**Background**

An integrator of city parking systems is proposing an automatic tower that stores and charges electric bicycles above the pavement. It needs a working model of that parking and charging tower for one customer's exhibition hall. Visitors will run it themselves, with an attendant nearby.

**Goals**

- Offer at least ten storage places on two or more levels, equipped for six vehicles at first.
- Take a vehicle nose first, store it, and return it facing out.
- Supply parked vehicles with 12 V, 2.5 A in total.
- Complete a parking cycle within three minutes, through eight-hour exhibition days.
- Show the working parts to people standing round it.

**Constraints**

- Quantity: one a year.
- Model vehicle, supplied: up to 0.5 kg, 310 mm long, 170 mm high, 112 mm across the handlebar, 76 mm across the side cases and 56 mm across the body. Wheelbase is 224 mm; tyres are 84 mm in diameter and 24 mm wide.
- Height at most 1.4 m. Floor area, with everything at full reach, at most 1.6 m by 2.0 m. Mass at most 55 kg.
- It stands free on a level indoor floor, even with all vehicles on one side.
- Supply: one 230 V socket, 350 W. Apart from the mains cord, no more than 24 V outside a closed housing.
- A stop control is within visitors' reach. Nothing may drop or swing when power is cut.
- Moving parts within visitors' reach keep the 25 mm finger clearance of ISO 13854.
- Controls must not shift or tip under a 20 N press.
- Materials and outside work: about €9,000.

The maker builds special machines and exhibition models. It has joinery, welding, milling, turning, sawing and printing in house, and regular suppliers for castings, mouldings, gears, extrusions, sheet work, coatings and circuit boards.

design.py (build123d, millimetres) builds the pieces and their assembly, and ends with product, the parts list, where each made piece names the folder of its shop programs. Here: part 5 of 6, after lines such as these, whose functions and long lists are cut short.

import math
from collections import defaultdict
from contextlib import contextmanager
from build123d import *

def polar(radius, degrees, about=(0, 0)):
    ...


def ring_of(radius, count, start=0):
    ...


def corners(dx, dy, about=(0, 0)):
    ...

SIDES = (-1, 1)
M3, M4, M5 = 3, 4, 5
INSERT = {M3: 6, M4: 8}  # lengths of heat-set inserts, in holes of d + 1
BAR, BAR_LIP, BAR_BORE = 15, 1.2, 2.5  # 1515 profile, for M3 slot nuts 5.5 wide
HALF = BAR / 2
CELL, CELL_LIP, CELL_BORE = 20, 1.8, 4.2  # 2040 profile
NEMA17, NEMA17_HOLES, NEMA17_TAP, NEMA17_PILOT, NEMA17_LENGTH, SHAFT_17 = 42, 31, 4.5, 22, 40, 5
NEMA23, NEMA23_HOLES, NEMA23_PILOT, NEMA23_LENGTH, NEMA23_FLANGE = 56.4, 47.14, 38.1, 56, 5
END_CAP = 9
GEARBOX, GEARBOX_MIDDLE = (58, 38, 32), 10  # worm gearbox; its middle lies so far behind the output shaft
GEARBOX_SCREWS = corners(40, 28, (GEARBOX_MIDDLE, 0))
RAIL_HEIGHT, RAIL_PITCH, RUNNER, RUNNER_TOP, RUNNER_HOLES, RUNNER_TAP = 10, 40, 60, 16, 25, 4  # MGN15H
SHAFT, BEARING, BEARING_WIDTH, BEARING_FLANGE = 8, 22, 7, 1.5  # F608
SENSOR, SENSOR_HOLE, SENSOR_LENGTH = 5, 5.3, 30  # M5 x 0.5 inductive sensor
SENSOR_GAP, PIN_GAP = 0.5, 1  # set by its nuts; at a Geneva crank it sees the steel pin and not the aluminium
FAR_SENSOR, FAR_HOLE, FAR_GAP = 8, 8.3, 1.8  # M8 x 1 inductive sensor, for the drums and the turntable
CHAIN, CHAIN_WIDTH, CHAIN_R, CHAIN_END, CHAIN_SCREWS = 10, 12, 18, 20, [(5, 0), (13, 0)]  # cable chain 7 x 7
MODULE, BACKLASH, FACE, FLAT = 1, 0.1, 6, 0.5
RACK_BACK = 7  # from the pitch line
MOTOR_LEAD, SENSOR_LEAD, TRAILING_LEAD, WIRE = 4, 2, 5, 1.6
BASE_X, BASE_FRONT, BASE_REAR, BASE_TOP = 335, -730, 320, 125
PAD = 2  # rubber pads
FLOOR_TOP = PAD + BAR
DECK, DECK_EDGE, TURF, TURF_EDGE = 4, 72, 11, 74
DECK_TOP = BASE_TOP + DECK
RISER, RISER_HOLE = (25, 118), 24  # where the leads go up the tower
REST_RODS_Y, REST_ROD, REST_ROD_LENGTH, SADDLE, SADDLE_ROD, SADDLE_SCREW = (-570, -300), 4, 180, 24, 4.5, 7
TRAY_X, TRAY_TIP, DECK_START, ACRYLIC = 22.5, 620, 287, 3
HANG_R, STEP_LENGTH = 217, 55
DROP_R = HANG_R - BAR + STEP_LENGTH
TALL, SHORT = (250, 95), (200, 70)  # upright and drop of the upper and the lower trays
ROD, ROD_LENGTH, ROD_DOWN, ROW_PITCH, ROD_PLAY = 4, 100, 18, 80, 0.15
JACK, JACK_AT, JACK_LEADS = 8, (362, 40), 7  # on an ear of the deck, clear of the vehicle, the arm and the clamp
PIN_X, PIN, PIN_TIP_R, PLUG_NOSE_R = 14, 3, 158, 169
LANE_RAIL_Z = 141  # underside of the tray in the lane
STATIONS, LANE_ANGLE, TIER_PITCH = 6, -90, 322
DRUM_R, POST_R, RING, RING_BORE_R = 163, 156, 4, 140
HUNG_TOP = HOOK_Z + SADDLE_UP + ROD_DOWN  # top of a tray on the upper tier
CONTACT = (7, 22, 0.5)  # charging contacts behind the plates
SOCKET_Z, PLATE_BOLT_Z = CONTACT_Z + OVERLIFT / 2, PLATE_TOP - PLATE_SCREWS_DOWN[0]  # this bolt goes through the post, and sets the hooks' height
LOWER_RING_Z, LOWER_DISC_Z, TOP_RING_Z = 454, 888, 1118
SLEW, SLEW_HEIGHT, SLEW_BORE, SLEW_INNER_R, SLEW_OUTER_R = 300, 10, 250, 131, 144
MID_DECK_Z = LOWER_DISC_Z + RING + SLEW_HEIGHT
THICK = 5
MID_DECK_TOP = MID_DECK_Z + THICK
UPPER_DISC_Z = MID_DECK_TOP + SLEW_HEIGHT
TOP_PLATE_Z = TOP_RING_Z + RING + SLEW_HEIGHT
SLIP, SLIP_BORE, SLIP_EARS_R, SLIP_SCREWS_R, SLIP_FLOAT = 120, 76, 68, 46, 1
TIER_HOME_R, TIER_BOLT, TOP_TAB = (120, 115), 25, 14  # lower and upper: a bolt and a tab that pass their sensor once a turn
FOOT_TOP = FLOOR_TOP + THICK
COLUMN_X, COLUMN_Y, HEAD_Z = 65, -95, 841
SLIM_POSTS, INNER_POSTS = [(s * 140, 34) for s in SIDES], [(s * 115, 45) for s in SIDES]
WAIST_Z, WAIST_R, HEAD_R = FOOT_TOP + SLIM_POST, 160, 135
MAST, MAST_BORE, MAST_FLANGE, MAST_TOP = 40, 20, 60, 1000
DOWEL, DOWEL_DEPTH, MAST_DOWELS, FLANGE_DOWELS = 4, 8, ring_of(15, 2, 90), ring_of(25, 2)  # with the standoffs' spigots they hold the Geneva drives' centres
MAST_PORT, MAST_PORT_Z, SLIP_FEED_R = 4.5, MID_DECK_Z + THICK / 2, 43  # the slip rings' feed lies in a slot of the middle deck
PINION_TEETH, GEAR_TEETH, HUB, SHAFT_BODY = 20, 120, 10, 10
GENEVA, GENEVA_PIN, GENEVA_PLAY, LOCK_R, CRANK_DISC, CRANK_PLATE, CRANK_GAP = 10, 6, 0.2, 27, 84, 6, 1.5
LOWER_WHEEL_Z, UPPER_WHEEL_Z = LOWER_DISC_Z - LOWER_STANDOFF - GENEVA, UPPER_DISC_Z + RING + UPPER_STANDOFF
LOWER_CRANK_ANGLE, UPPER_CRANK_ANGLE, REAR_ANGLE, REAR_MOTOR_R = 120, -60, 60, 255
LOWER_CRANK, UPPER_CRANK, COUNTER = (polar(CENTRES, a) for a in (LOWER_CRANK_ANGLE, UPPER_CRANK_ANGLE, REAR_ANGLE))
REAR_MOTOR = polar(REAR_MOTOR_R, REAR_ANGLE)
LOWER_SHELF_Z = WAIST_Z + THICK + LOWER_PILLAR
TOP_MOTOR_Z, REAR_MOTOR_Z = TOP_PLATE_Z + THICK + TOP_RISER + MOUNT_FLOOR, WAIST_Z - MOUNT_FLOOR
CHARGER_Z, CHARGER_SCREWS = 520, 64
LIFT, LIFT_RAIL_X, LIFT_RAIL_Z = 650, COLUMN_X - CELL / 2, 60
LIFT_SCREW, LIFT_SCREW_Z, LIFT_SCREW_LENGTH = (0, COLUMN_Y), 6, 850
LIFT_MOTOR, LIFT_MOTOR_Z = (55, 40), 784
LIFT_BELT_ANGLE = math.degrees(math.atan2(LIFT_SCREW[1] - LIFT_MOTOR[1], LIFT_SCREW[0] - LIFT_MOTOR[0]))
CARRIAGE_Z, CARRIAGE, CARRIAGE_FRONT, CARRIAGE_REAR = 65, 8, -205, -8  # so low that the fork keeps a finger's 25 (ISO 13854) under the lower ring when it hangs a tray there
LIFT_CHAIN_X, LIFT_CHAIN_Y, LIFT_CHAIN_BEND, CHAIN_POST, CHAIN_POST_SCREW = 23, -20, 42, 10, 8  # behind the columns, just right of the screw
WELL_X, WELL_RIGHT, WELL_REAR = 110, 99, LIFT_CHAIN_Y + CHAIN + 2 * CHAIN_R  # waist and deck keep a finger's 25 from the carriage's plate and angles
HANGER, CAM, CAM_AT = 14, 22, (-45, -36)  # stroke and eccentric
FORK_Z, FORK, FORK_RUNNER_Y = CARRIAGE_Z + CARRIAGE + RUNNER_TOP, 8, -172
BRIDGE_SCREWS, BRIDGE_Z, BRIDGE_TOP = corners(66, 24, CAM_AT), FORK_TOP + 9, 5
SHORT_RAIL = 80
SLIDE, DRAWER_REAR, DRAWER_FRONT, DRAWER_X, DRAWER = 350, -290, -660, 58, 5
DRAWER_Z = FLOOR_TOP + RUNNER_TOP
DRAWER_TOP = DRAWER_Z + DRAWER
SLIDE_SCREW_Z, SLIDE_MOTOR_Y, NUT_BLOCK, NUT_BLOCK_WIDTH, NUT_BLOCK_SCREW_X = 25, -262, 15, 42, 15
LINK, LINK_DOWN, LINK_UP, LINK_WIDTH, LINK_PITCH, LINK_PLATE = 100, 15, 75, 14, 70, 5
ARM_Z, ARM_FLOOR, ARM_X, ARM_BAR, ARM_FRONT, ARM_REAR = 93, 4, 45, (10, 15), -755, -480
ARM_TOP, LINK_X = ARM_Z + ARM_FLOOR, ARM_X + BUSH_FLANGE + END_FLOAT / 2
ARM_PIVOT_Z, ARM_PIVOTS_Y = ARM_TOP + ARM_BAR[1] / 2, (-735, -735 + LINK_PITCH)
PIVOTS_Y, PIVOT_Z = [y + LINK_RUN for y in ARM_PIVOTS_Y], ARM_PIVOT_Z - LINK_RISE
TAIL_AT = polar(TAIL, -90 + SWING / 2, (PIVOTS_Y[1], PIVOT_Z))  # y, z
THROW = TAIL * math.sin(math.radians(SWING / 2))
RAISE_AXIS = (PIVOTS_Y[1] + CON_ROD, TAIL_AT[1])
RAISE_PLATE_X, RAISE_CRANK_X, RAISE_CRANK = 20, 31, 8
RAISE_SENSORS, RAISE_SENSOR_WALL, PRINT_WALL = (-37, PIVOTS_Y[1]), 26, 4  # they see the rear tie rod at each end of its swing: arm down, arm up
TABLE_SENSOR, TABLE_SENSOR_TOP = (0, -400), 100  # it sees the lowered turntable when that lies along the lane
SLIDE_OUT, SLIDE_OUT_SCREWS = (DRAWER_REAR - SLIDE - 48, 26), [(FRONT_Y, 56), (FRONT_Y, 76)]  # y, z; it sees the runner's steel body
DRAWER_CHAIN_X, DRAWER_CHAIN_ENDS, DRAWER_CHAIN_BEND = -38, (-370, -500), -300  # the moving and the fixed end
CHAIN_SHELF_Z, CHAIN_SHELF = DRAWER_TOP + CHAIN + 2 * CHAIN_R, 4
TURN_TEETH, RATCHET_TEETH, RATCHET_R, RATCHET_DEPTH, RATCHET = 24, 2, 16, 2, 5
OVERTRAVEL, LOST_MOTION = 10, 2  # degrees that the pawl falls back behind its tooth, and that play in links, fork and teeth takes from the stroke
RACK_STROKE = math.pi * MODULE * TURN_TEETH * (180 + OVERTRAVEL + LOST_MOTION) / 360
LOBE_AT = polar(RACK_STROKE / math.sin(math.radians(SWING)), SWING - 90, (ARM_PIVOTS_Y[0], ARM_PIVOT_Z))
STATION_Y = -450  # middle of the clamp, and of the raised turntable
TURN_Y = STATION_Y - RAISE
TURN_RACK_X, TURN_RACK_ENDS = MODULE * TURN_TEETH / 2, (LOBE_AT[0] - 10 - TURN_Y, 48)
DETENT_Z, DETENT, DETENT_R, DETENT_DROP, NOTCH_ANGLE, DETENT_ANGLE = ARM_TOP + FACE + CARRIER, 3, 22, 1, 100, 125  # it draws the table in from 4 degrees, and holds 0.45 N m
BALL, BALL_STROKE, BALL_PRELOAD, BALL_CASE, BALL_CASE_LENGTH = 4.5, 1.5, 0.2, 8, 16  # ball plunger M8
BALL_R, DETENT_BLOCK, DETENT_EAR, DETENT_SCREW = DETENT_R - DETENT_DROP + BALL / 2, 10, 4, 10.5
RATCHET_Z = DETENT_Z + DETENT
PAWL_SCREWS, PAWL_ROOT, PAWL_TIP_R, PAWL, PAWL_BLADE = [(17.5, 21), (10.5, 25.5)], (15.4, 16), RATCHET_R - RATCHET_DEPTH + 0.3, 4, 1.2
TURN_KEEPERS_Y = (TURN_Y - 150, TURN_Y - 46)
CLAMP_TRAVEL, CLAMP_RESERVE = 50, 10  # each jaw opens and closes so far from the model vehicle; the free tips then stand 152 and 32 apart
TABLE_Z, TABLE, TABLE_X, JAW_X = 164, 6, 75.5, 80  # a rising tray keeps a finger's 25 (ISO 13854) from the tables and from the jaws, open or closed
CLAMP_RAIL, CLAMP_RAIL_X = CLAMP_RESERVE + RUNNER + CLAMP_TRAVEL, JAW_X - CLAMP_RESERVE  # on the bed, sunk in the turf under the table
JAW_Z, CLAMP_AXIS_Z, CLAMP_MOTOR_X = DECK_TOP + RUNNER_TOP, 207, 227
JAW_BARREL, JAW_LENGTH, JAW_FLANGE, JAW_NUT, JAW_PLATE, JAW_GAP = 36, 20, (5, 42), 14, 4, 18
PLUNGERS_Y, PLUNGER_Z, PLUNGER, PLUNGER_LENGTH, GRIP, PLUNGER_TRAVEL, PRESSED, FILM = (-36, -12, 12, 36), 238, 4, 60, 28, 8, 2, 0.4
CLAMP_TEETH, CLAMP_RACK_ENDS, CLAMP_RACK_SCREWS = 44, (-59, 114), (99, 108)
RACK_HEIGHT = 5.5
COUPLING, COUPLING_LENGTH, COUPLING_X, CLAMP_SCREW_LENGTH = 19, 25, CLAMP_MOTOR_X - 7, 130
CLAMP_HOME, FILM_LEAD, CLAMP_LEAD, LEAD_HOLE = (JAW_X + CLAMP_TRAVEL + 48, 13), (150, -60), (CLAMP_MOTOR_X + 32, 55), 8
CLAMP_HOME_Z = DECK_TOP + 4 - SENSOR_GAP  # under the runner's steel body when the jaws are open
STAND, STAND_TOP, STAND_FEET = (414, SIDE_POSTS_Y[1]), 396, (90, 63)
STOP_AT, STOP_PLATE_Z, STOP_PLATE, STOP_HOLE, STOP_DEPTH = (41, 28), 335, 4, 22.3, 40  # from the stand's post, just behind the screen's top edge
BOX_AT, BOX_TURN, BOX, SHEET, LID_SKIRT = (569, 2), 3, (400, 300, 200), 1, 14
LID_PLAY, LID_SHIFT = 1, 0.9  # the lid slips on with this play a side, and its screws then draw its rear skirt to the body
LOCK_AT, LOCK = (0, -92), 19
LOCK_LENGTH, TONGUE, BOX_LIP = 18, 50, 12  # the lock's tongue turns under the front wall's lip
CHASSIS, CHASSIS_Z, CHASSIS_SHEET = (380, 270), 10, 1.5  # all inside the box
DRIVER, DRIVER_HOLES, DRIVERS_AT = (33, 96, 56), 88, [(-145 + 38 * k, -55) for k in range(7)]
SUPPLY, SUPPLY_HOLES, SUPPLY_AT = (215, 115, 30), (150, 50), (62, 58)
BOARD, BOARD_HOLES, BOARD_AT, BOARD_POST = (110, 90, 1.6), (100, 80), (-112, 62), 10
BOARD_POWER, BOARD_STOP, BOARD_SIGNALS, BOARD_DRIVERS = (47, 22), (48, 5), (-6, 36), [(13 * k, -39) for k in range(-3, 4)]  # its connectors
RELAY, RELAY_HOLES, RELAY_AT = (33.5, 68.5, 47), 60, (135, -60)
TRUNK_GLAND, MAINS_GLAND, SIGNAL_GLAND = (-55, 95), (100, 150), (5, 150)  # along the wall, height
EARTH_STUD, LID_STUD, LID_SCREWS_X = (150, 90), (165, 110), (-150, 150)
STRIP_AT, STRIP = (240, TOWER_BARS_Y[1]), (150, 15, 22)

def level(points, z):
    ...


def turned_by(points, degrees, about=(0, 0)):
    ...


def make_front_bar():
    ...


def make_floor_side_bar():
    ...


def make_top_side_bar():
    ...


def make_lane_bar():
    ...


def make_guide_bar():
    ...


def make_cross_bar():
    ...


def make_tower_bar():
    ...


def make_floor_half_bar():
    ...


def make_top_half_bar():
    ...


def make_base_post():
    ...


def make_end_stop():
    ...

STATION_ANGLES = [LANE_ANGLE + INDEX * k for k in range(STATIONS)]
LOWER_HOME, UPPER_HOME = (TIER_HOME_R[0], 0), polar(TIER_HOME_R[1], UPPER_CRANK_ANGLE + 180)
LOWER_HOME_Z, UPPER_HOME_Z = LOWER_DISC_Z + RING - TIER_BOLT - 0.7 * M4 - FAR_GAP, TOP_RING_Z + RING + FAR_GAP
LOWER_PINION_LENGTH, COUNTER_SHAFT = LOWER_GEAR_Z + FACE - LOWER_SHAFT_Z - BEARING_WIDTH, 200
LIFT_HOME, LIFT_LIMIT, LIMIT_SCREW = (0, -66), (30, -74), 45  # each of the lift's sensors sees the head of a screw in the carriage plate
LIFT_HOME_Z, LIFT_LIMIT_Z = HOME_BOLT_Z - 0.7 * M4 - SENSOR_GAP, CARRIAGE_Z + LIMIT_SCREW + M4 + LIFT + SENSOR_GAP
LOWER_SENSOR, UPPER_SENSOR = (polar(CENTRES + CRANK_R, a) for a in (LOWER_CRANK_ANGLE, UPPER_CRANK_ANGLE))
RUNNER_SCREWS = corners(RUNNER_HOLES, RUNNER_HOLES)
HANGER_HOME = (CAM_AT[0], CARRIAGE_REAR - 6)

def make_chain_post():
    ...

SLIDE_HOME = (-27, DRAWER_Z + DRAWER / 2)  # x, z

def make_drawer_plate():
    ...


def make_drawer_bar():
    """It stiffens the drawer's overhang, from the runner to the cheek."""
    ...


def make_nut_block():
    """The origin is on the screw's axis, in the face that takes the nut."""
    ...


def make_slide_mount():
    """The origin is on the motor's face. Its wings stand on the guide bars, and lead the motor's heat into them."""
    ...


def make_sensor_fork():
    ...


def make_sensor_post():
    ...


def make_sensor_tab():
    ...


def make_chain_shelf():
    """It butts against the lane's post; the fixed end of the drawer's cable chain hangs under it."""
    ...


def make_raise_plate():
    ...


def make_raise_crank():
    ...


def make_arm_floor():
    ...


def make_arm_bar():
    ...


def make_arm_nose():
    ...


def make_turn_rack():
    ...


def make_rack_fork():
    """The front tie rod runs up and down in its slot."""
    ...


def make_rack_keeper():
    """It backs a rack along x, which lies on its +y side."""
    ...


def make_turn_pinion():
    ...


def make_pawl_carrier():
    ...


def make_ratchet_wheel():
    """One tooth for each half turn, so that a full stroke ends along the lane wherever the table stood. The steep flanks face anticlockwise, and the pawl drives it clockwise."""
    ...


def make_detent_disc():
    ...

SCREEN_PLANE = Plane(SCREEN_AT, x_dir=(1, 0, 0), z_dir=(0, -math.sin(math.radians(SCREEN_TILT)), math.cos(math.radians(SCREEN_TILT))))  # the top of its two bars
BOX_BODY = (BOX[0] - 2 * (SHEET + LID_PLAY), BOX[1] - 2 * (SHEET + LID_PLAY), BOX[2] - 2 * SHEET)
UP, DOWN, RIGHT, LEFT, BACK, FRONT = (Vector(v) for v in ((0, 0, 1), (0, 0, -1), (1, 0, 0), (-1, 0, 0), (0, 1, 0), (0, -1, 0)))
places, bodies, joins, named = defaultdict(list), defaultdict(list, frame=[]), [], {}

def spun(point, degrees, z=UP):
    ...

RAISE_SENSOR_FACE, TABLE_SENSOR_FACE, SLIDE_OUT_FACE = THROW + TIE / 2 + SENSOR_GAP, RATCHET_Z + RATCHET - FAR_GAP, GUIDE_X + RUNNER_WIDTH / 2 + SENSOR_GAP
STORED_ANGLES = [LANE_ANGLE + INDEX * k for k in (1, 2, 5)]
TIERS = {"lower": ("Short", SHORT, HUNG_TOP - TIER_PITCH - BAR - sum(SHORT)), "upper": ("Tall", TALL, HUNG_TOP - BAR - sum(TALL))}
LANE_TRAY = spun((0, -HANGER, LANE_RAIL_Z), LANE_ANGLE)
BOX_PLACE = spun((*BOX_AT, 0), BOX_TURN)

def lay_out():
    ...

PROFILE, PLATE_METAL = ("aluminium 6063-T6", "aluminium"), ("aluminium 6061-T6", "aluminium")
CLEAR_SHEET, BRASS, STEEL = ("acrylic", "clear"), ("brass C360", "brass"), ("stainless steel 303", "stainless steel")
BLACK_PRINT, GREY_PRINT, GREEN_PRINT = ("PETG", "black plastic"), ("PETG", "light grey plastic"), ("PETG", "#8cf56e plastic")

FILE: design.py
MADE = {
    PROFILE: ["Front bar", "Floor side bar", "Top side bar", "Lane bar", "Guide bar", "Cross bar", "Tower bar", "Floor half bar", "Top half bar", "Base post", "Tall upright", "Short upright", "Tall drop",
              "Short drop", "Step bar", "Tray rail", "Tray rung", "Upper post", "Lower post", "Column", "Slim post", "Post brace", "Stand post", "Long foot", "Short foot", "Stand link", "Screen bar", "Carriage angle",
              "Turntable"],
    PLATE_METAL: ["Tier disc", "Top ring", "Lower ring", "Foot plate", "Waist plate", "Lower shelf", "Head plate", "Middle deck", "Upper shelf", "Top plate", "Top riser", "Carriage plate",
                  "Drawer plate", "Cheek", "Front link", "Rear link", "Raise plate", "Raise crank", "Arm floor", "Arm bar", "Arm nose", "Clamp bed", "Chassis", "Stud", "Lower standoff", "Upper standoff",
                  "Mast", "Lower pillar", "Upper pillar", "Motor pillar", "Table post", "Jaw spacer", "Nut block", "Screen arm", "Drawer bar", "End stop", "Cam bridge", "Bridge spacer", "Slide mount",
                  "Sensor tab", "Chain shelf", "Chain post", "Detent block", "Motor seat", "Stop plate", "Bearing plate", "Bearing pillar"],
    ("aluminium 7075-T6", "aluminium"): ["Fork plate"],
    ("aluminium 6061-T6", "#9a9a98 anodised aluminium"): ["Station plate"],
    ("aluminium 6061-T6", "#c8a828 anodised aluminium"): ["Geneva crank"],
    ("acetal (POM)", "#d2b43c plastic"): ["Geneva wheel"],
    ("acetal (POM)", "white plastic"): ["Hanger cam"],
    CLEAR_SHEET: ["Tray deck", "Tray guard", "Guard floor", "Entry step", "Clamp table", "Pedestal", "Jaw plate", "Wheel ledge"],
    BRASS: ["Tier gear", "Lower pinion", "Top pinion", "Turn pinion", "Turn rack", "Clamp rack", "Clamp pinion", "Plunger collar", "Link bush"],
    ("brass C260", "brass"): ["Contact", "Con rod", "Rack fork"],
    STEEL: ["Lower shaft", "Upper shaft", "Tie rod", "Turn axle"],
    ("stainless steel 304", "stainless steel"): ["Pawl carrier", "Ratchet wheel", "Detent disc"],
    ("stainless steel 304", "steel"): ["Plunger spring"],
    BLACK_PRINT: ["Hook", "Plug", "Socket", "Belt cover", "Sensor fork", "Sensor post", "Rack keeper", "Jaw block"],
    GREY_PRINT: ["Rod saddle", "Cradle", "Pawl", "Pawl seat", "Bearing bridge"],
    GREEN_PRINT: ["Green hook", "Flag hook", "Yoke", "Motor mount"],
    ("plywood", "beech"): ["Left deck", "Right deck"],
    ("steel DC01", "black paint"): ["Clamp bracket"],
    ("steel DC01", "#eef0f0 paint"): ["Box body", "Box lid"],
    ("FR4", "green plastic"): ["Controller board"],
}


def bought(name, finish, grams=None, material="steel", threads=(), **more):
    return {"bought": name, "finish": finish, "material": material, **({"grams": grams} if grams else {}), **({"threads": list(threads)} if threads else {}), **more}


def tapped(d, points, depth, along=DOWN, pitch=None, male=False):
    return [{"male": male, "d": d, "pitch": pitch or {M3: 0.5, M4: 0.7, M5: 0.8}[d], "from": list(Vector(p)), "to": list(Vector(p) + along * depth)} for p in points]


def fine(d, length, along=DOWN, male=True, pitch=1.5):
    return tapped(d, [(0, 0, 0)], length, along, pitch, male)


def bought_pieces():
    face_17, runner = tapped(M3, level(corners(NEMA17_HOLES, NEMA17_HOLES), 0), NEMA17_TAP), tapped(M3, level(RUNNER_SCREWS, RUNNER_TOP), RUNNER_TAP)
    hub = lambda r, shaft, *heights: tapped(M4, [(r, 0, z) for z in heights], r - shaft / 2, LEFT)
    stepper_42, stepper_57, top_motor = "stepper motor NEMA 17, 42 x 40, 1.3 A, 0.3 N m", "stepper motor NEMA 23, 57 x 56, 2.8 A, 1.1 N m", "stepper motor NEMA 23, 57 x 56, 2.8 A, 1.1 N m, with 5 V open-collector encoder"
    gear_motor, slide = "stepper motor NEMA 17, 1.3 A, with self-locking worm gearbox 30:1, 2.7 N m", "stepper motor NEMA 17, 1.3 A, 0.3 N m, with lead screw Tr8x8 x 400 and nut"
    lift, clamp = (f"lead screw Tr8x2 x {length} with flange nut" for length in (LIFT_SCREW_LENGTH, CLAMP_SCREW_LENGTH))
    ball, slewing, slip = "flanged ball bearing F608ZZ", "turntable ring ball bearing 300 x 250 x 10", "flat slip ring 120 x 76 x 9, 2 ways, 24 V 5 A, with grommets"
    lock, detent = "quarter-turn cam lock 19 mm, with cranked tongue 50", "spring ball plunger M8 x 16, 18 to 31 N, with locking patch"
    coupling, screen, vehicle = "jaw coupling 19 x 25, bores 5 and 8", "touch screen 7 inch, serial, 5 V 2 W", "model electric motorcycle 1:6"
    pieces = {
        "Slot nut": bought("slot nut M3 with leaf spring, for 15 mm profile", "zinc steel", threads=tapped(M3, [(0, 0, 0)], 1.8)),
        **{name: bought(f"slot nut M{d} with spring ball, for 20 mm profile", "zinc steel", threads=tapped(d, [(0, 0, 0)], 3.2)) for name, d in (("Column nut", M3), ("Column nut M4", M4))},
        "Corner bracket": bought("die-cast corner bracket 20 x 20 for 15 mm profile", "aluminium", material="aluminium"),
        "Washer M3": {"bought": "ISO7089 M3"}, "Nut M3": {"bought": "ISO4032 M3"}, "Nut M4": {"bought": "ISO4032 M4"}, "Lock nut": {"bought": "ISO10511 M4"},
        "Geneva pin": {"bought": f"ISO2338 {GENEVA_PIN}x{CRANK_PLATE + GENEVA}"}, "Dowel": {"bought": f"ISO2338 {DOWEL}x{2 * THICK}"}, "Home bolt": {"bought": f"ISO4017 M4x{TIER_BOLT}"},
        **{name: bought(f"ground steel rod {d} {fit} x {length}", "stainless steel") for name, d, fit, length in
           (("Hanger rod", ROD, "m6", ROD_LENGTH), ("Plunger", PLUNGER, "m6", PLUNGER_LENGTH), ("Rest rod", REST_ROD, "h6", REST_ROD_LENGTH), ("Counter shaft", SHAFT, "h6", COUNTER_SHAFT))},
        "Rubber pad": {"bought": f"FOOT 12x{PAD}"}, **{f"Insert M{d}": {"bought": f"INSERT M{d}x{length}"} for d, length in INSERT.items()},
        "Shoulder screw": bought("shoulder screw 5 x 6, M4, with locking patch", "stainless steel", threads=tapped(M4, [(0, 0, 0)], 5, male=True)),
        "Detent case": bought(detent, "blackened steel", threads=tapped(BALL_CASE, [(0, 0, 0)], BALL_CASE_LENGTH - 1, UP, 1.25, True)), "Detent ball": bought(detent, "steel"),
        "Bearing outer ring": bought(ball, "steel", 9), "Bearing inner ring": bought(ball, "steel", 4),
        **{f"{use} bearing {ring} ring": bought(f"flanged ball bearing {size}ZZ", "steel") for use, size in (("Thrust", "F688"), ("Pinion", "F6802")) for ring in ("outer", "inner")},
        "Shim ring": bought("shim ring 8 x 11 x 0.5", "steel"),
        "Slew inner ring": bought(slewing, "aluminium", 260, "aluminium"),
        "Slew outer ring": bought(slewing, "aluminium", 280, "aluminium", tapped(M4, level(ring_of(SLEW_OUTER_R, 4, 45), SLEW_HEIGHT), SLEW_HEIGHT - 1)),
        "Slip ring stator": bought(slip, "black plastic", 50, "PBT"), "Slip ring grommet": bought(slip, "black rubber", material="rubber"),
        "Slip ring rotor": bought(slip, "black plastic", 50, "PBT", tapped(M3, level(ring_of(SLIP_SCREWS_R, 2, 90), SLEW_HEIGHT), SLEW_HEIGHT / 2)),
        "Stepper 42": bought(stepper_42, "black paint", 220, threads=face_17), "Stepper 42 rotor": bought(stepper_42, "steel", 60),
        "Stepper 57": bought(stepper_57, "black paint", 640), "Stepper 57 rotor": bought(stepper_57, "steel", 50),
        "Top motor": bought(top_motor, "black paint", 680), "Top motor rotor": bought(top_motor, "steel", 50),
        "Raise motor": bought(gear_motor, "black paint", 420, threads=tapped(M3, level(GEARBOX_SCREWS, 0), 6)), "Raise shaft": bought(gear_motor, "steel", 60),
        "Slide motor": bought(slide, "black paint", 220, threads=face_17), "Slide screw": bought(slide, "steel", 180), "Slide nut": bought(slide, "brass", 7, "brass"),
        "Lift screw": bought(lift, "blackened steel", 260), "Lift nut": bought(lift, "brass", 11, "brass"),
        "Clamp screw": bought(clamp, "steel", 39), "Clamp nut": bought(clamp, "brass", 7, "brass"),
        "Collar": bought("shaft collar DIN 705 A8", "zinc steel", threads=hub(8, SHAFT, 4)),
        "Pulley 40": bought("toothed pulley 2GT, 40 teeth, bore 8", "aluminium", material="aluminium", threads=hub(10, SHAFT, 3.5)),
        "Pulley 20": bought("toothed pulley 2GT, 20 teeth, bore 8", "aluminium", material="aluminium", threads=hub(8, SHAFT, 3.5)),
        "Tier belt": bought("toothed belt 450-2GT-6", "black rubber", material="rubber"), "Lift belt": bought("toothed belt 352-2GT-6", "black rubber", material="rubber"),
        "Coupling": bought(coupling, "aluminium", material="aluminium", threads=hub(COUPLING / 2, 5, 4.5) + hub(COUPLING / 2, SHAFT, COUPLING_LENGTH - 4.5)),
        "Coupling spider": bought(coupling, "red plastic", material="TPU"),
        **{name: bought(f"inductive sensor M5 x 0.5, {reach}, NPN, 24 V 10 mA", "stainless steel", 4, threads=fine(SENSOR, SENSOR_LENGTH, pitch=0.5))
           for name, reach in (("Home sensor", "1 mm on all metals"), ("Pin sensor", "1.5 mm on steel and 0.6 on aluminium"))},
        "Far sensor": bought("inductive sensor M8 x 1, 4 mm on all metals, NPN, 24 V 10 mA", "stainless steel", 9, threads=fine(FAR_SENSOR, SENSOR_LENGTH, pitch=1)),
        "Sensor nut": {"bought": "ISO4035 M5x0.5"}, "Far sensor nut": {"bought": "ISO4035 M8x1"},
        "Pressure sensor": bought("film pressure sensor 90 x 12, 50 N, 3.3 V", "#c8a060 plastic", 1, "PET"),
        "Rubber tip": bought("rubber end cap, bore 4", "white rubber", material="rubber"),
        "Spring pin": bought("spring contact pin 3 x 21, stroke 3, 1 N, 3 A", "brass", 1, "brass"),
        "Charging jack": bought("DC socket 5.5 x 2.1, 12 V 3 A", "black plastic", 3, "PBT"),
        "Charger": bought("DC converter 24 V to 12 V, 3 A, short-circuit proof, potted", "black paint", 120, "aluminium"),
        "Terminal strip": bought("plug-in terminal strip, 56 ways, 10 A", "green plastic", 70, "PA6"),
        "Touch screen": bought(screen, "#1c2c44 plastic", 190, "FR4"), "Screen glass": bought(screen, "white plastic", 60, "glass"),
        "Screen ribbon": bought(screen, "#b8781c plastic", material="PET"), "Screen socket": bought(screen, "white plastic", material="PA6"),
        "Stepper driver": bought("stepper driver, step and direction, 9 to 42 V, 3.5 A", "black paint", 150, "aluminium"),
        "Power supply": bought("switching power supply 230 V to 24 V, 350 W, fused", "aluminium", 760, "aluminium", tapped(M4, level(corners(*SUPPLY_HOLES), 0), 5, UP)),
        "Clinch standoff": {"bought": f"STANDOFF M3x{CHASSIS_Z}"}, "Clinch nut": {"bought": "CLINCH M3"}, "Lid stud": {"bought": "STUD M4x12", "finish": "#eef0f0 paint"},
        **{name: bought(f"hexagon spacer M3 x {length}, male and female", "brass", material="brass", threads=tapped(M3, [(0, 0, length)], 7) + tapped(M3, [(0, 0, 0)], 4, male=True))
           for name, length in (("Board post", BOARD_POST), ("Step post", ARM_BAR[1]))},
        "Trunk gland": bought("cable gland M20 x 1.5", "white plastic", material="PA6", threads=fine(20, 8)),
        "Gland": bought("cable gland M16 x 1.5", "white plastic", material="PA6", threads=fine(16, 8)),
        "Earth stud": {"bought": "ISO7380 M4x16"}, "Lock washer": bought("toothed lock washer DIN 6797 A4.3", "zinc steel"), "Earth lug": bought("crimp ring lug M4, 1.5 mm2", "tin", material="copper"),
        **{f"Cable bush {d}": bought(f"push-in cable grommet for a {d} mm hole", "black rubber", material="rubber") for d in (MAST_BORE, RISER_HOLE)},
        "Wire sleeve": bought("rubber cable sleeve 3.6 x 1.8 x 7", "black rubber", material="rubber"),
        "Chain end": bought("end link of cable chain 7 x 7, R18", "black plastic", material="PA6"),
        "Cable tie": bought("cable tie 2.5 x 100", "light grey plastic", material="PA6"),
        "Stop button": bought("latching stop button 22 mm, normally closed, 24 V 16 A", "red plastic", 45, "PA6", fine(22, STOP_DEPTH)),
        "Stop relay": bought("power relay, 2 poles normally open, 25 A, coil 24 V 80 mA, flange mount", "black plastic", 90, "PBT"),
        "Cam lock": bought(lock, "chrome", 30, "zinc", fine(LOCK, LOCK_LENGTH)), "Lock barrel": bought(lock, "chrome", 12, "zinc"), "Lock tongue": bought(lock, "zinc steel", 16),
        "Left turf": bought("artificial turf, 11 mm pile, left half", "#3f9c14 fabric", 350, "fabric"), "Right turf": bought("artificial turf, 11 mm pile, right half", "#3f9c14 fabric", 350, "fabric"),
        "Vehicle": bought(vehicle, "#26282c plastic", 300, "ABS", prop=True), "Vehicle tank": bought(vehicle, "white plastic", 30, "ABS", prop=True),
        "Vehicle tail": bought(vehicle, "white plastic", 50, "ABS", prop=True),
    }
    for size, length in (("Lift", LIFT + RUNNER), ("Slide", SLIDE + RUNNER), ("Short", SHORT_RAIL), ("Clamp", CLAMP_RAIL)):
        name = f"miniature linear guide MGN15H, rail {length}"
        pieces |= {size + " rail": bought(name, "steel", round(0.95 * length)), size + " runner": bought(name, "steel", 90, threads=runner)}
    for d in (16, LOCK, 20, 22):
        pieces[f"Nut M{d}"] = bought(f"lock nut M{d} x 1.5", "zinc steel", threads=fine(d, 4, UP, False))
    standards = {"Button screw": "ISO7380", "Black screw": "ISO7380", "Cap screw": "ISO4762", "Sunk screw": "ISO10642", "Set screw": "ISO4026", "Tapping screw": "TAPPING"}
    for name in places:
        kind, _, size = name.rpartition(" ")
        if kind in standards:
            pieces[name] = {"bought": f"{standards[kind]} {size}", "finish": "blackened steel" if kind == "Black screw" else "stainless steel"}
    return pieces


def made_pieces():
    pieces = {name: {"folder": name.lower().replace(" ", "_"), "material": material, "finish": finish} for (material, finish), names in MADE.items() for name in names}
    pieces["Green hook"]["folder"] = pieces["Hook"]["folder"]
    return pieces


# ================================================================ How it moves

def hinge(name, on, point, axis=UP, moves=None, **more):
    return {"name": name, "type": "hinge", "on": on, "moves": moves or name, "at": list(point), "axis": list(axis), **more}


def slide(name, on, moves, point, axis, ends, **more):
    return {"name": name, "type": "slide", "on": on, "moves": moves, "at": list(point), "axis": list(axis), "range": list(ends), **more}


def joints():
    clamp_open, clear_of_tray = {"clamp": CLAMP_TRAVEL}, {"slide": SLIDE}
    return [
        slide("clamp", "frame", "right jaw", (JAW_X + RUNNER / 2, STATION_Y, JAW_Z - 9), RIGHT, (-CLAMP_RESERVE, CLAMP_TRAVEL)),
        hinge("clamp screw", "frame", (CLAMP_MOTOR_X, STATION_Y, CLAMP_AXIS_Z), RIGHT),
        hinge("clamp pinion", "frame", (0, STATION_Y, DECK_TOP + FACE / 2)),
        slide("left jaw", "frame", "left jaw", (-JAW_X - RUNNER / 2, STATION_Y, JAW_Z - 9), LEFT, (-CLAMP_RESERVE, CLAMP_TRAVEL)),
        *[slide(p["body"], p["jaw"], p["body"], p["seat"], p["axis"], (-PRESSED, PLUNGER_TRAVEL - PRESSED), after=clamp_open) for p in named["plungers"]],
        slide("slide", "frame", "drawer", (0, DRAWER_REAR - RUNNER / 2, DRAWER_Z - 9), FRONT, (0, SLIDE)),
        hinge("slide screw", "frame", (0, SLIDE_MOTOR_Y, SLIDE_SCREW_Z), FRONT),
        hinge("raise", "drawer", (RAISE_PLATE_X, *RAISE_AXIS), RIGHT, "raise crank", range=[0, 180], after=clear_of_tray),
        hinge("con rod", "raise crank", (RAISE_CRANK_X + RAISE_CRANK + 3, RAISE_AXIS[0] + THROW, RAISE_AXIS[1]), RIGHT),
        hinge("rear links", "drawer", (LINK_X + LINK_PLATE / 2, PIVOTS_Y[1], PIVOT_Z), LEFT),
        hinge("front links", "drawer", (LINK_X + LINK_PLATE / 2, PIVOTS_Y[0], PIVOT_Z), LEFT),
        hinge("arm", "rear links", (LINK_X + LINK_PLATE / 2, ARM_PIVOTS_Y[1], ARM_PIVOT_Z), RIGHT),
        slide("turn rack", "arm", "turn rack", (TURN_RACK_X + 3, TURN_KEEPERS_Y[1], ARM_TOP + RACK_HEIGHT / 2), FRONT, (0, RACK_STROKE)),
        hinge("turn", "arm", (0, TURN_Y, ARM_TOP + FACE), DOWN, "turn pinion"),
        hinge("ratchet", "arm", (0, TURN_Y, RATCHET_Z + RATCHET / 2), DOWN, "turntable"),
        slide("detent", "arm", "detent", (*polar(BALL_R, DETENT_ANGLE, (0, TURN_Y)), DETENT_Z + DETENT / 2), Vector(polar(1, DETENT_ANGLE)), (-BALL_PRELOAD, BALL_STROKE - BALL_PRELOAD)),
        slide("lift", "frame", "carriage", (0, COLUMN_Y + CELL / 2 + 7, LIFT_RAIL_Z + RUNNER / 2), UP, (0, LIFT), after=clamp_open),
        hinge("lift screw", "frame", (*LIFT_SCREW, FOOT_TOP)),
        hinge("lift rotor", "frame", (*LIFT_MOTOR, LIFT_MOTOR_Z)),
        hinge("hanger", "carriage", (*CAM_AT, BRIDGE_Z + BRIDGE_TOP), UP, "hanger cam", range=[0, 180], after={**clamp_open, "lift": LIFT}),
        slide("fork", "carriage", "fork", (0, FORK_RUNNER_Y, FORK_Z - 9), BACK, (0, HANGER)),
        hinge("lower tier", "frame", (0, 0, MID_DECK_Z - SLEW_HEIGHT / 2)),
        hinge("lower index", "frame", (*LOWER_CRANK, HEAD_Z), UP, "lower crank"),
        hinge("counter shaft", "frame", (*COUNTER, LOWER_SHELF_Z)),
        hinge("lower rotor", "frame", (*REAR_MOTOR, WAIST_Z)),
        hinge("upper tier", "frame", (0, 0, UPPER_DISC_Z - SLEW_HEIGHT / 2)),
        hinge("upper index", "frame", (*UPPER_CRANK, MAST_TOP + THICK), UP, "upper crank"),
        hinge("upper rotor", "frame", (0, 0, TOP_MOTOR_Z)),
        hinge("lock", "frame", Plane(BOX_PLACE).from_local_coords((*LOCK_AT, BOX[2] - LOCK_LENGTH / 2)), DOWN, range=[0, 90], holds_by=named["lock"]),
    ]


def limbs():
    """The pawl's blade bends at its root."""
    return [{"name": "driving pawl", "of": named["pawl"], "box": [[RATCHET_R - 3, -1, -1], [PAWL_ROOT[0] + 3, PAWL_ROOT[1], PAWL + 1]],
             "at": [*turned_by([PAWL_ROOT], OVERTRAVEL, (0, TURN_Y))[0], RATCHET_Z + RATCHET / 2], "axis": list(UP), "range": [0, 8]}]


def followers():
    return [*[{"joint": tier + " tier", "between": [named[tier + " wheel"], named[tier + " pin"]], "pushed": True} for tier in TIERS],
            {"joint": "ratchet", "between": [named["ratchet"], "driving pawl"], "pushed": True},
            {"joint": "driving pawl", "between": ["driving pawl", named["ratchet"]], "toward": -1},
            {"joint": "detent", "between": [named["detent"][1], named["detent disc"]], "toward": -1}]


def stops():
    found = [{"joint": "slide", "at": end, "between": [named["slide runner"], stop]} for end, stop in zip((SLIDE, 0), named["slide stops"])]
    found += [{"joint": "lift", "at": end, "between": [named["lift runner"], stop]} for end, stop in zip((0, LIFT), named["lift stops"])]
    found += [{"joint": "clamp", "at": end, "between": [named["right stop"], named["clamp bed"]]} for end in (-CLAMP_RESERVE, CLAMP_TRAVEL)]
    return found + [{"joint": p["body"], "at": end, "between": [p["stop"], p[other]]} for p in named["plungers"] for end, other in ((-PRESSED, "front"), (PLUNGER_TRAVEL - PRESSED, "film"))]


def couples():
    per_degree = lambda teeth: math.pi * MODULE * teeth / 360
    reduction = -GEAR_TEETH / PINION_TEETH
    return [
        {"follows": "clamp screw", "drive": "clamp", "ratio": -360 / 2, "between": [named["clamp screw"], named["clamp nut"]], "unit": True},
        {"follows": "clamp pinion", "drive": "clamp", "ratio": 1 / per_degree(CLAMP_TEETH), "between": [named["clamp pinion"], named["right rack"]]},
        {"follows": "left jaw", "drive": "clamp pinion", "ratio": per_degree(CLAMP_TEETH), "between": [named["left rack"], named["clamp pinion"]]},
        {"follows": "slide screw", "drive": "slide", "ratio": -360 / 8, "between": [named["slide drive"][1], named["slide nut"]], "unit": True},
        {"follows": "turn", "drive": "turn rack", "ratio": 1 / per_degree(TURN_TEETH), "between": [named["turn pinion"], named["turn rack"]]},
        {"follows": "lift screw", "drive": "lift", "ratio": -360 / 2, "between": [named["lift screw"], named["lift nut"]], "unit": True},
        {"follows": "lift rotor", "drive": "lift screw", "between": list(named["lift belt"][:2]), "belt": named["lift belt"][2]},
        {"follows": "counter shaft", "drive": "lower index", "ratio": reduction, "between": list(named["lower gears"])},
        {"follows": "lower rotor", "drive": "counter shaft", "between": list(named["lower belt"][:2]), "belt": named["lower belt"][2]},
        {"follows": "upper rotor", "drive": "upper index", "ratio": reduction, "between": list(named["upper gears"])},
    ]


def loops():
    return [
        {"between": ["con rod", "rear links"], "at": [RAISE_CRANK_X + RAISE_CRANK + 3, *TAIL_AT], "axis": list(RIGHT)},
        {"between": ["front links", "arm"], "at": [LINK_X + LINK_PLATE / 2, ARM_PIVOTS_Y[0], ARM_PIVOT_Z], "axis": list(RIGHT)},
        {"between": ["turn rack", "front links"], "type": "slot", "at": [TURN_RACK_X + RACK_BACK + ACRYLIC / 2, *LOBE_AT], "axis": list(RIGHT), "along": list(UP)},
        {"between": ["fork", "hanger cam"], "type": "slot", "at": [CAM_AT[0], CAM_AT[1] - HANGER / 2, FORK_Z + FORK / 2], "axis": list(UP), "along": list(RIGHT)},
    ]


def drives():
    """Forces are those of the motors' torque on screws of 30 % (2 mm lead) and 55 % (8 mm lead) efficiency, and on a worm of 30 %."""
    return [
        {"joint": "clamp", "by": named["clamp drive"], "rated": 190, "peak": 280, "speed": 10},
        {"joint": "raise", "by": named["raise drive"], "rated": 2, "peak": 2.7, "speed": 36},
        {"joint": "slide", "by": named["slide drive"], "rated": 85, "peak": 125, "speed": 40},
        {"joint": "lift", "by": named["lift drive"], "rated": 250, "peak": 480, "speed": 30},
        {"joint": "hanger", "by": named["hanger drive"], "rated": 0.22, "peak": 0.3, "speed": 180},
        {"joint": "lower index", "by": named["lower drive"], "rated": 3, "peak": 5.5, "speed": 45},
        {"joint": "upper index", "by": named["upper drive"], "rated": 3, "peak": 5.8, "speed": 45},
    ]


HUNG = HUNG_TOP - BAR - sum(SHORT) - LANE_RAIL_Z  # the lift's height with the lane's tray on the upper hooks
SHOW = [
    {"move": {"lower index": 360, "upper index": 360, "clamp": CLAMP_TRAVEL}, "seconds": 1.5},
    {"move": {"lower index": 0, "upper index": 0, "slide": SLIDE}, "seconds": 1.5},
    {"move": {"lift": LIFT, "raise": 180}, "seconds": 2.5},
    {"move": {"hanger": 180}, "seconds": 0.7},
    {"move": {"lift": HUNG, "slide": 0}, "seconds": 1.3},
]


# ================================================================ Cables

def lead(d, colour, *points, body="frame", place=Location()):
    """A cable through points, each (x, y, z), (x, y, z, direction) or (x, y, z, direction, body)."""
    plane, spots, through = Plane(place), [Vector(p[:3]) for p in points], []
    for k, point in enumerate(points):
        legs = [(b - a).normalized() for a, b in zip(spots[max(k - 1, 0):k + 1], spots[max(k, 1):k + 2])]
        way = point[3] if len(point) > 3 else sum(legs, Vector()).normalized()
        through.append([point[4] if len(point) > 4 else body, [round(v, 2) for v in plane.from_local_coords(spots[k])], [round(v, 3) for v in plane.from_local_coords(way) - plane.origin]])
    return {"d": d, "finish": colour + " rubber", "through": through}


STRIP_Z = FLOOR_TOP + STRIP[2] / 2


def to_strip(way, side=-1):
    """The last points of a lead that ends on this way of the terminal strip, from its front or its back."""
    x, y = STRIP_AT[0] - STRIP[0] / 2 + 15 + 9 * way, STRIP_AT[1] + side * STRIP[1] / 2
    return [(x, y + side * 30, STRIP_Z, FRONT * side), (x, y, STRIP_Z, FRONT * side)]


def chain(moving, bend, fixed, way, body):
    """A cable chain that leaves both its ends this way, and turns back at the bend's centre."""
    moving, bend, fixed = Vector(moving), Vector(bend), Vector(fixed)
    across = (fixed - bend - way * (fixed - bend).dot(way)).normalized()
    return lead(CHAIN, "black", (*moving, way, body), (*(bend - across * CHAIN_R), way), (*(bend + way * CHAIN_R), across), (*(bend + across * CHAIN_R), -way), (*fixed, -way))


def drawer_leads():
    """The raise motor and three sensors, through the drawer's chain."""
    x, (moving, fixed), low, high = DRAWER_CHAIN_X, DRAWER_CHAIN_ENDS, DRAWER_TOP + CHAIN / 2, CHAIN_SHELF_Z - CHAIN / 2
    (sensor_x, sensor_y), tail, floor = RAISE_SENSORS, RAISE_SENSOR_FACE + SENSOR_LENGTH, DRAWER_TOP + 1.2
    motor_y = RAISE_AXIS[0] + GEARBOX_MIDDLE + GEARBOX[0] / 2 + NEMA17_LENGTH - END_CAP / 2
    into = lambda dx, dz: [(x + dx, moving - 4, low + dz, BACK), (x + dx, moving + CHAIN_END, low + dz, BACK)]
    return [
        lead(MOTOR_LEAD, "black", (RAISE_PLATE_X - (GEARBOX[2] + NEMA17) / 2, motor_y, RAISE_AXIS[1], LEFT), (x, motor_y + 22, low + 8, BACK), *into(0, 2), body="drawer"),
        lead(SENSOR_LEAD, "grey", (*TABLE_SENSOR, TABLE_SENSOR_FACE - SENSOR_LENGTH, DOWN), (-18, TABLE_SENSOR[1], low + 4, LEFT), *into(2.2, -1.5), body="drawer"),
        lead(SENSOR_LEAD, "grey", (sensor_x, sensor_y + tail, TAIL_AT[1], BACK), (x, sensor_y + tail + 36, floor, BACK), *into(0, -1.5), body="drawer"),
        lead(SENSOR_LEAD, "grey", (sensor_x, sensor_y - tail, TAIL_AT[1], FRONT), (sensor_x - 4, sensor_y - tail - 10, floor + 9, DOWN), (sensor_x - 9, sensor_y - tail, floor, BACK),
             (sensor_x - 9, sensor_y + tail, floor, BACK), *into(-2.2, -1.5), body="drawer"),
        chain((x, moving + CHAIN_END, low), (x, DRAWER_CHAIN_BEND, low + CHAIN_R), (x, fixed + CHAIN_END, high), BACK, "drawer"),
        lead(TRAILING_LEAD, "black", (x, fixed + CHAIN_END, high, FRONT), (x, fixed - 2, high, FRONT), (x - 18, fixed - 20, high, LEFT), (-95, fixed - 20, 70, LEFT), (-115, fixed, 60, BACK),
             (-115, -220, 45, BACK), (-70, -182, 45, RIGHT), (150, -182, 42, RIGHT), *to_strip(5)),
    ]


def lane_leads():
    top, motor_x, (drop_x, drop_y), (home_x, home_y) = DECK_TOP + TURF, CLAMP_MOTOR_X + NEMA17_LENGTH - 8, CLAMP_LEAD, CLAMP_HOME
    leads = [
        lead(MOTOR_LEAD, "black", (motor_x, STATION_Y + NEMA17 / 2, CLAMP_AXIS_Z, BACK), (drop_x, STATION_Y + drop_y, top + 30, DOWN), (drop_x, STATION_Y + drop_y, BASE_TOP - 25, DOWN),
             (260, -290, STRIP_Z, BACK), *to_strip(9)),
        lead(SENSOR_LEAD, "grey", (home_x, STATION_Y + home_y, CLAMP_HOME_Z - SENSOR_LENGTH, DOWN), (home_x, STATION_Y + home_y, BASE_TOP - 25, DOWN), (245, -290, STRIP_Z, BACK), *to_strip(8)),
        lead(MOTOR_LEAD, "black", (NEMA17 / 2, SLIDE_MOTOR_Y + NEMA17_LENGTH - 6, STRIP_Z + 4, RIGHT), (120, -215, STRIP_Z, RIGHT), (205, -120, STRIP_Z, BACK), *to_strip(4)),
        lead(SENSOR_LEAD, "grey", (SLIDE_HOME[0], DRAWER_REAR + SENSOR_GAP + SENSOR_LENGTH, SLIDE_HOME[1], BACK), (SLIDE_HOME[0], -225, SLIDE_HOME[1], BACK), (0, -200, STRIP_Z, RIGHT),
             (120, -198, STRIP_Z, RIGHT), (196, -120, STRIP_Z, BACK), *to_strip(3)),
        lead(SENSOR_LEAD, "grey", (*LIFT_HOME, LIFT_HOME_Z - SENSOR_LENGTH, DOWN), (0, LIFT_HOME[1] + 9, 3, BACK), (25, -35, 12), (70, -15, STRIP_Z + 4, RIGHT), (150, -22, STRIP_Z, RIGHT), *to_strip(0)),
        lead(SENSOR_LEAD, "grey", (SLIDE_OUT_FACE + SENSOR_LENGTH, *SLIDE_OUT, RIGHT), (115, SLIDE_OUT[0] + 30, STRIP_Z - 6, BACK), (187, -120, STRIP_Z - 6, BACK), *to_strip(2)),
    ]
    for s, side in zip(SIDES, ("left", "right")):
        x, y, jaw = s * FILM_LEAD[0], STATION_Y + s * FILM_LEAD[1], side + " jaw"
        across = [(x, y + 60, 60, BACK), (-90, -170, 52, RIGHT), (150, -170, 50, RIGHT)] if s < 0 else [(230, -290, STRIP_Z + 6, BACK)]
        leads.append(lead(WIRE, "grey", (s * (JAW_X - JAW_PLATE - FILM), STATION_Y - s * 45, PLUNGER_Z, FRONT * s, jaw), (s * (JAW_X + 5), y, PLUNGER_Z, RIGHT * s, jaw), (x, y, top + 20, DOWN),
                          (x, y, BASE_TOP - 25, DOWN), *across, *to_strip(6.5 + s / 2)))
    return leads


def up_the_tower(way, turn, top, aside=6):
    """From the terminal strip up through the deck, to that height."""
    x, y = polar(aside, turn, RISER)
    return [*[(*p[:3], -p[3]) for p in to_strip(way, 1)[::-1]], (110 + 6 * way, 105 + 2 * way, STRIP_Z + 6, LEFT), (x, y, 95, UP), (x, y, top, UP)]

def tower_leads():
    waist, (rear_x, rear_y), (lift_x, lift_y) = WAIST_Z + 25, REAR_MOTOR, LIFT_MOTOR
    crank_z, limit_z = LOWER_WHEEL_Z - CRANK_GAP - CRANK_PLATE, LIFT_LIMIT_Z + SENSOR_LENGTH
    motor_side, lift_side = polar(-NEMA23 / 2, REAR_ANGLE, REAR_MOTOR), polar(-NEMA23 / 2, LIFT_BELT_ANGLE, LIFT_MOTOR)
    inside = lambda x: [(x + 30, 118, 560, UP), (x + 30, 112, 660, UP), (x, 10, 800, UP), (x, 0, HEAD_Z - 5, UP)]  # behind the gears, then into the mast
    upper_sensor_z = UPPER_WHEEL_Z + GENEVA + CRANK_GAP + CRANK_PLATE + PIN_GAP + SENSOR_LENGTH
    charger_x, charger_y = INNER_POSTS[0][0] + 27, INNER_POSTS[0][1] - HALF - 28
    return [
        lead(MOTOR_LEAD, "black", *up_the_tower(0, 60, 320), (*motor_side, REAR_MOTOR_Z - NEMA23_LENGTH + 8, Vector(polar(1, REAR_ANGLE)))),
        lead(MOTOR_LEAD, "black", *up_the_tower(1, 0, waist), (42, 116, 560, UP), (58, 108, 690, UP), (*lift_side, LIFT_MOTOR_Z - NEMA23_LENGTH + 8, Vector(polar(1, LIFT_BELT_ANGLE)))),
        lead(6, "black", *up_the_tower(2, 120, waist), *inside(-4), (-4, 0, MAST_TOP + 10, UP), (0, 54, 1080), (0, 58, TOP_PLATE_Z + 15, UP), (-8, 50, 1196),
             (-10, NEMA23 / 2, TOP_MOTOR_Z + NEMA23_LENGTH - 6, FRONT)),
        lead(SENSOR_LEAD, "grey", (0, NEMA23 / 2 - 2, TOP_MOTOR_Z + NEMA23_LENGTH, UP), (0, 14.5, TOP_MOTOR_Z + NEMA23_LENGTH + 12, FRONT)),
        lead(SENSOR_LEAD, "grey", *up_the_tower(3, 170, waist), *inside(2), (4, 2, MAST_TOP + 12, UP), (50, -25, upper_sensor_z + 14), (*UPPER_SENSOR, upper_sensor_z, DOWN)),
        lead(SENSOR_LEAD, "grey", *up_the_tower(4, 200, waist), (14, 116, 560, UP), (8, 118, 660, UP), (*LOWER_SENSOR, crank_z - PIN_GAP - SENSOR_LENGTH - 30, UP), (*LOWER_SENSOR, crank_z - PIN_GAP - SENSOR_LENGTH, UP)),
        lead(SENSOR_LEAD, "grey", *up_the_tower(5, 230, waist), (22, 110, 560, UP), (46, 106, 690, UP), (88, 80, 765), (102, 42, 792, FRONT), (80, -25, 812),
             (42, -63, limit_z + 20), (*LIFT_LIMIT, limit_z, DOWN)),
        lead(MOTOR_LEAD, "red", *up_the_tower(6, 270, waist), (-20, 85, 490), (charger_x, charger_y + 12, CHARGER_Z - 12, LEFT)),
        lead(SENSOR_LEAD, "grey", *up_the_tower(8, 20, waist, 1.2), (37, 112, 560, UP), (52, 112, 690, UP), (85, 85, 780, UP), (99, 45, 808, FRONT), (*LOWER_HOME, LOWER_HOME_Z - SENSOR_LENGTH, UP)),
        lead(SENSOR_LEAD, "grey", *up_the_tower(9, 200, waist, 1.2), *inside(5), (6, -2, MAST_TOP + 12, UP), (6, 54, 1080), (6, 60, TOP_PLATE_Z + 15, UP), (-30, 82, UPPER_HOME_Z + SENSOR_LENGTH + 14),
             (*UPPER_HOME, UPPER_HOME_Z + SENSOR_LENGTH, DOWN)),
        lead(2.5, "red", (charger_x, charger_y + 6, CHARGER_Z + 12, RIGHT), (-40, 16, 550), (10, 8, 600, UP), (10, 6, 740, UP), (2, -4, HEAD_Z - 5, UP), (1, -1, MAST_PORT_Z - 10, UP),
             (0, -MAST_BORE / 2, MAST_PORT_Z, FRONT), (0, 7 - SLIP_FEED_R, MAST_PORT_Z, FRONT), (0, 1 - SLIP_FEED_R, MID_DECK_Z - SLIP_FLOAT)),
        lead(2.5, "red", (0, -SLIP_FEED_R - 3, MID_DECK_Z - SLIP_FLOAT), (0, -SLIP_FEED_R - 3, MID_DECK_TOP + SLIP_FLOAT)),
    ]


def carriage_leads():
    """The hanger's motor and sensor, through the carriage's chain."""
    x, front, rear = LIFT_CHAIN_X, LIFT_CHAIN_Y + CHAIN / 2, WELL_REAR - CHAIN / 2
    moving, fixed = CARRIAGE_Z - CHAIN_END, WAIST_Z - CHAIN_END
    return [
        lead(MOTOR_LEAD, "black", (x + 1, front, moving, UP), (x + 1, front, CARRIAGE_Z + 16, UP), (6, front, BRIDGE_Z + 16), (CAM_AT[0] + NEMA17 / 2, CAM_AT[1] + 12, BRIDGE_Z + NEMA17_LENGTH, LEFT), body="carriage"),
        lead(SENSOR_LEAD, "grey", (*HANGER_HOME, FORK_Z - SENSOR_GAP - SENSOR_LENGTH, DOWN), (-20, -8, moving, RIGHT), (8, -4, CARRIAGE_Z, UP), (15, -9, CARRIAGE_Z + 10), (x - 2.2, front, CARRIAGE_Z, DOWN),
             (x - 2.2, front, moving, DOWN), body="carriage"),
        chain((x, front, moving), (x, front + CHAIN_R, LIFT_CHAIN_BEND), (x, rear, fixed), DOWN, "carriage"),
        lead(TRAILING_LEAD, "black", *up_the_tower(7, 315, WAIST_Z + 25), (20, 70, 490, FRONT), (x, rear, WAIST_Z + 20, DOWN), (x, rear, fixed, DOWN)),
    ]


def charging_leads():
    """From the slip rings along the posts to each station's contacts, and from each tray's plug in a slot of its rail to its socket."""
    leads, inner, pad = [], POST_R - HALF - WIRE / 2, PIN_TIP_R - CONTACT[2]
    for s, colour in zip(SIDES, ("red", "black")):
        for tier, angles, way, ring_z, z in (("lower", STATION_ANGLES[1:], DOWN, LOWER_DISC_Z + RING, SOCKET_Z - TIER_PITCH), ("upper", STATION_ANGLES, UP, UPPER_DISC_Z, SOCKET_Z)):
            y, beside, run = s * PIN_X, s * 4.5, ring_z + way.Z * 9
            leads += [lead(WIRE, colour, (SLIP / 2 - 3, 3 * s, ring_z, way), (70, 3 * s, run, RIGHT), (inner - 10, beside, run, RIGHT), (inner, beside, run + way.Z * 10, way), (inner, beside, z - way.Z * 38, way),
                           (inner, y, z - way.Z * 16, way), (inner, y, z - way.Z * 6, way), (inner + 6, y, z, RIGHT), (pad, y, z, RIGHT), body=tier + " tier", place=Rotation(0, 0, a)) for a in angles]
        trays = [("fork", SHORT, LANE_TRAY)] + [(tier + " tier", sizes, spun((0, 0, z), a)) for tier, (_, sizes, z) in TIERS.items() for a in STORED_ANGLES]
        for body, (upright, drop), place in trays:
            top, y, hole, slot = drop + BAR + upright, s * 11, JACK_AT[0] + s * JACK_LEADS / 2, (TRAY_X - HALF + 2, HALF + s * WIRE / 2)
            leads.append(lead(WIRE, colour, (PLUG_NOSE_R + 10, s * PIN_X, top - HALF, RIGHT), (PLUG_NOSE_R + 14, s * PIN_X, top - HALF, RIGHT), (PLUG_NOSE_R + 22, s * PIN_X, top - 16, DOWN), (HANG_R - 6, y, top - 50, DOWN),
                              (HANG_R - 6, y, drop + 36, DOWN), (HANG_R + 10, y, drop + 20, RIGHT), (DROP_R + 12, y, drop + 20, RIGHT), (DROP_R + 24, y, drop + 4, DOWN), (DROP_R + 24, y, 18, DOWN),
                              (DROP_R + 36, 8 + s, slot[1], RIGHT), (DROP_R + 65, *slot, RIGHT), (hole - 30, *slot, RIGHT), (hole - 6, 11 - s, HALF, RIGHT), (hole, slot[0], HALF, BACK),
                              (hole, TRAY_X + HALF + 1, HALF, BACK), (JACK_AT[0] + 2 * s, JACK_AT[1] - 3.5, HALF, BACK), body=body, place=place))
    return leads


def box_leads():
    rear, left, floor = BOX_BODY[1] / 2, -BOX_BODY[0] / 2, CHASSIS_Z + CHASSIS_SHEET
    supply_x, supply_y, supply_z = SUPPLY_AT[0] + SUPPLY[0] / 2 - 8, SUPPLY_AT[1], floor + SUPPLY[2]
    drivers_z, relay_z = floor + DRIVER[2] + 12, floor + RELAY[2]
    on_board = lambda point, over=0, way=DOWN: (BOARD_AT[0] + point[0], BOARD_AT[1] + point[1], floor + BOARD_POST + BOARD[2] + over, way)
    (mains_x, mains_z), (signal_x, signal_z), (relay_x, relay_y), (trunk_y, trunk_z) = MAINS_GLAND, SIGNAL_GLAND, RELAY_AT, TRUNK_GLAND
    inbox = lambda *args: lead(*args, place=BOX_PLACE)
    local = lambda points: [(*Plane(BOX_PLACE).to_local_coords(Vector(p[:3])), p[3]) for p in points]
    leads = [
        inbox(7, "white", (supply_x, supply_y + 40, supply_z, UP), (mains_x + 20, rear - 55, mains_z - 30), (mains_x, rear - 12, mains_z, BACK), (mains_x, rear + 24, mains_z, BACK), (60, 215, 228), (-30, 222, 258, LEFT),
              (-150, 230, 240), (-190, 290, 90), (-175, 380, 4, BACK), (-150, 520, 4, BACK)),
        inbox(2.5, "#9acd32", (supply_x, supply_y + 28, supply_z, UP), (EARTH_STUD[0] + 5, rear - 30, EARTH_STUD[1] - 32, BACK), (EARTH_STUD[0], rear - SHEET - 6, EARTH_STUD[1] - 16, UP)),
        inbox(2.5, "#9acd32", (EARTH_STUD[0], rear - SHEET - 6, EARTH_STUD[1] - 16, DOWN), (172, rear - 22, EARTH_STUD[1] - 28), (180, 40, 110), (150, -20, 150), (118, 60, 172),
              (LID_STUD[0] - 16, LID_STUD[1] - LID_SHIFT, BOX[2] - SHEET - 6, RIGHT)),  # slack, so that the lid can be stood up
        inbox(3, "red", (supply_x, supply_y - 10, supply_z, UP), (155, 0, 95, FRONT), (relay_x + 8, relay_y + 15, relay_z, DOWN)),
        inbox(3, "red", (relay_x - 8, relay_y + 15, relay_z, UP), (105, -36, 102, LEFT), (DRIVERS_AT[-1][0], DRIVERS_AT[-1][1] + 28, drivers_z, DOWN)),
        inbox(3, "black", (supply_x, supply_y - 22, supply_z, UP), (135, 5, 105), (DRIVERS_AT[-1][0], DRIVERS_AT[-1][1] + 20, drivers_z, DOWN)),
        inbox(4, "red", (supply_x, supply_y - 34, supply_z, UP), (50, 40, 85, LEFT), on_board(BOARD_POWER, 25), on_board(BOARD_POWER)),
        inbox(3, "grey", (relay_x, relay_y - 15, relay_z, UP), (40, 10, 140), on_board(BOARD_STOP, 50), on_board(BOARD_STOP)),
        inbox(8, "black", on_board(BOARD_SIGNALS, way=UP), (signal_x - 20, rear - 58, signal_z - 30), (signal_x, rear - 12, signal_z, BACK), (signal_x, rear + 24, signal_z, BACK), (-5, 200, 225), (-25, 198, 280, LEFT),
              (-60, 200, 245), (-125, 200, 180), (-205, 175, 70), (-255, 145, 45, LEFT), *local(to_strip(10, 1))),
        inbox(12, "black", (left + 8, trunk_y, trunk_z, LEFT), (left - 24, trunk_y, trunk_z, LEFT), (-272, trunk_y + 12, 62), *local(to_strip(12.5))),
    ]
    for k, ((x, y), core) in enumerate(zip(DRIVERS_AT, [TRUNK_GLAND, *(polar(4.2, a, TRUNK_GLAND) for a in range(0, 360, 60))])):
        leads += [inbox(3, "grey", (x, y - 26, drivers_z, UP), (x - 8, y - 5, 122, BACK), on_board(BOARD_DRIVERS[k], 50), on_board(BOARD_DRIVERS[k])),
                  inbox(MOTOR_LEAD, "black", (x, y, drivers_z, UP), (x - 18, *core, LEFT), (left + 8, *core, LEFT))]
        if k:
            leads += [inbox(3, colour, (DRIVERS_AT[k - 1][0], y + d, drivers_z, UP), (x - 19, y + d, drivers_z + 19, RIGHT), (x, y + d, drivers_z, DOWN)) for colour, d in (("red", 28), ("black", 20))]
    return leads


def stand_leads():
    x, y = STAND
    back = SCREEN_PLANE.from_local_coords((20, 30, 0))
    stop = [lead(WIRE, "grey", (x + STOP_AT[0] + 5 * s, y + STOP_AT[1], STOP_PLATE_Z + STOP_PLATE - STOP_DEPTH, DOWN), (x + s, y + HALF + 2, 250, DOWN), (x + s, y + HALF + 2, 70, DOWN), (x - 30 + s, y + 40 + s, 34),
                 (BASE_X - 20 + s, y + 85 + s, 30), (302 + s, -290, STRIP_Z, BACK), *to_strip(11.5 + s / 9)) for s in SIDES]
    return stop + [lead(WIRE, colour, (back.X + d, back.Y, back.Z, -SCREEN_PLANE.z_dir), (x + 22 + d, y - 18, STOP_PLATE_Z, DOWN), (x + 14 + d, y + 14, 270, DOWN), (x + 7 + d, y + 30, 175), (x + 29 + d, y + 30, 92),
                        (x + 16 + d, y + 32, 50 - d, LEFT), (BASE_X - 25, y + 70 + d, 36), (290 + d, -290, STRIP_Z, BACK), *to_strip(10.5 + d / 9))
                   for d, colour in ((0, "red"), (2, "red"), (4, "black"), (6, "black"))]


def cables():
    return lane_leads() + drawer_leads() + tower_leads() + carriage_leads() + charging_leads() + box_leads() + stand_leads()


def copies(name, piece):
    return [place * piece for place in places[name]]


if __name__ == "__main__":
    lay_out()
    assembly = Compound(children=[
        *copies("Front bar", make_front_bar()),  # Front bar
        *copies("Guide bar", make_guide_bar()),  # Guide bar
        *copies("Tower bar", make_tower_bar()),  # Tower bar
        *copies("Cross bar", make_cross_bar()),  # Cross bar
        *copies("Floor half bar", make_floor_half_bar()),  # Floor half bar
        *copies("Floor side bar", make_floor_side_bar()),  # Floor side bar
        *copies("Base post", make_base_post()),  # Base post
        *copies("Lane bar", make_lane_bar()),  # Lane bar
        *copies("Top side bar", make_top_side_bar()),  # Top side bar
        *copies("Top half bar", make_top_half_bar()),  # Top half bar
        *copies("End stop", make_end_stop()),  # End stop
        *copies("Slide mount", make_slide_mount()),  # Slide mount
        *copies("Nut block", make_nut_block()),  # Nut block
        *copies("Drawer plate", make_drawer_plate()),  # Drawer plate
        *copies("Drawer bar", make_drawer_bar()),  # Drawer bar
        *copies("Chain post", make_chain_post()),  # Chain post
        *copies("Chain shelf", make_chain_shelf()),  # Chain shelf
        *copies("Sensor tab", make_sensor_tab()),  # Sensor tab
        *copies("Sensor post", make_sensor_post()),  # Sensor post
        *copies("Sensor fork", make_sensor_fork()),  # Sensor fork
        *copies("Raise plate", make_raise_plate()),  # Raise plate
        *copies("Raise crank", make_raise_crank()),  # Raise crank
        *copies("Arm floor", make_arm_floor()),  # Arm floor
        *copies("Arm bar", make_arm_bar()),  # Arm bar
        *copies("Arm nose", make_arm_nose()),  # Arm nose
        *copies("Turn rack", make_turn_rack()),  # Turn rack
        *copies("Rack fork", make_rack_fork()),  # Rack fork
        *copies("Rack keeper", make_rack_keeper()),  # Rack keeper
        *copies("Turn pinion", make_turn_pinion()),  # Turn pinion
        *copies("Pawl carrier", make_pawl_carrier()),  # Pawl carrier
        *copies("Ratchet wheel", make_ratchet_wheel()),  # Ratchet wheel
        *copies("Detent disc", make_detent_disc()),  # Detent disc
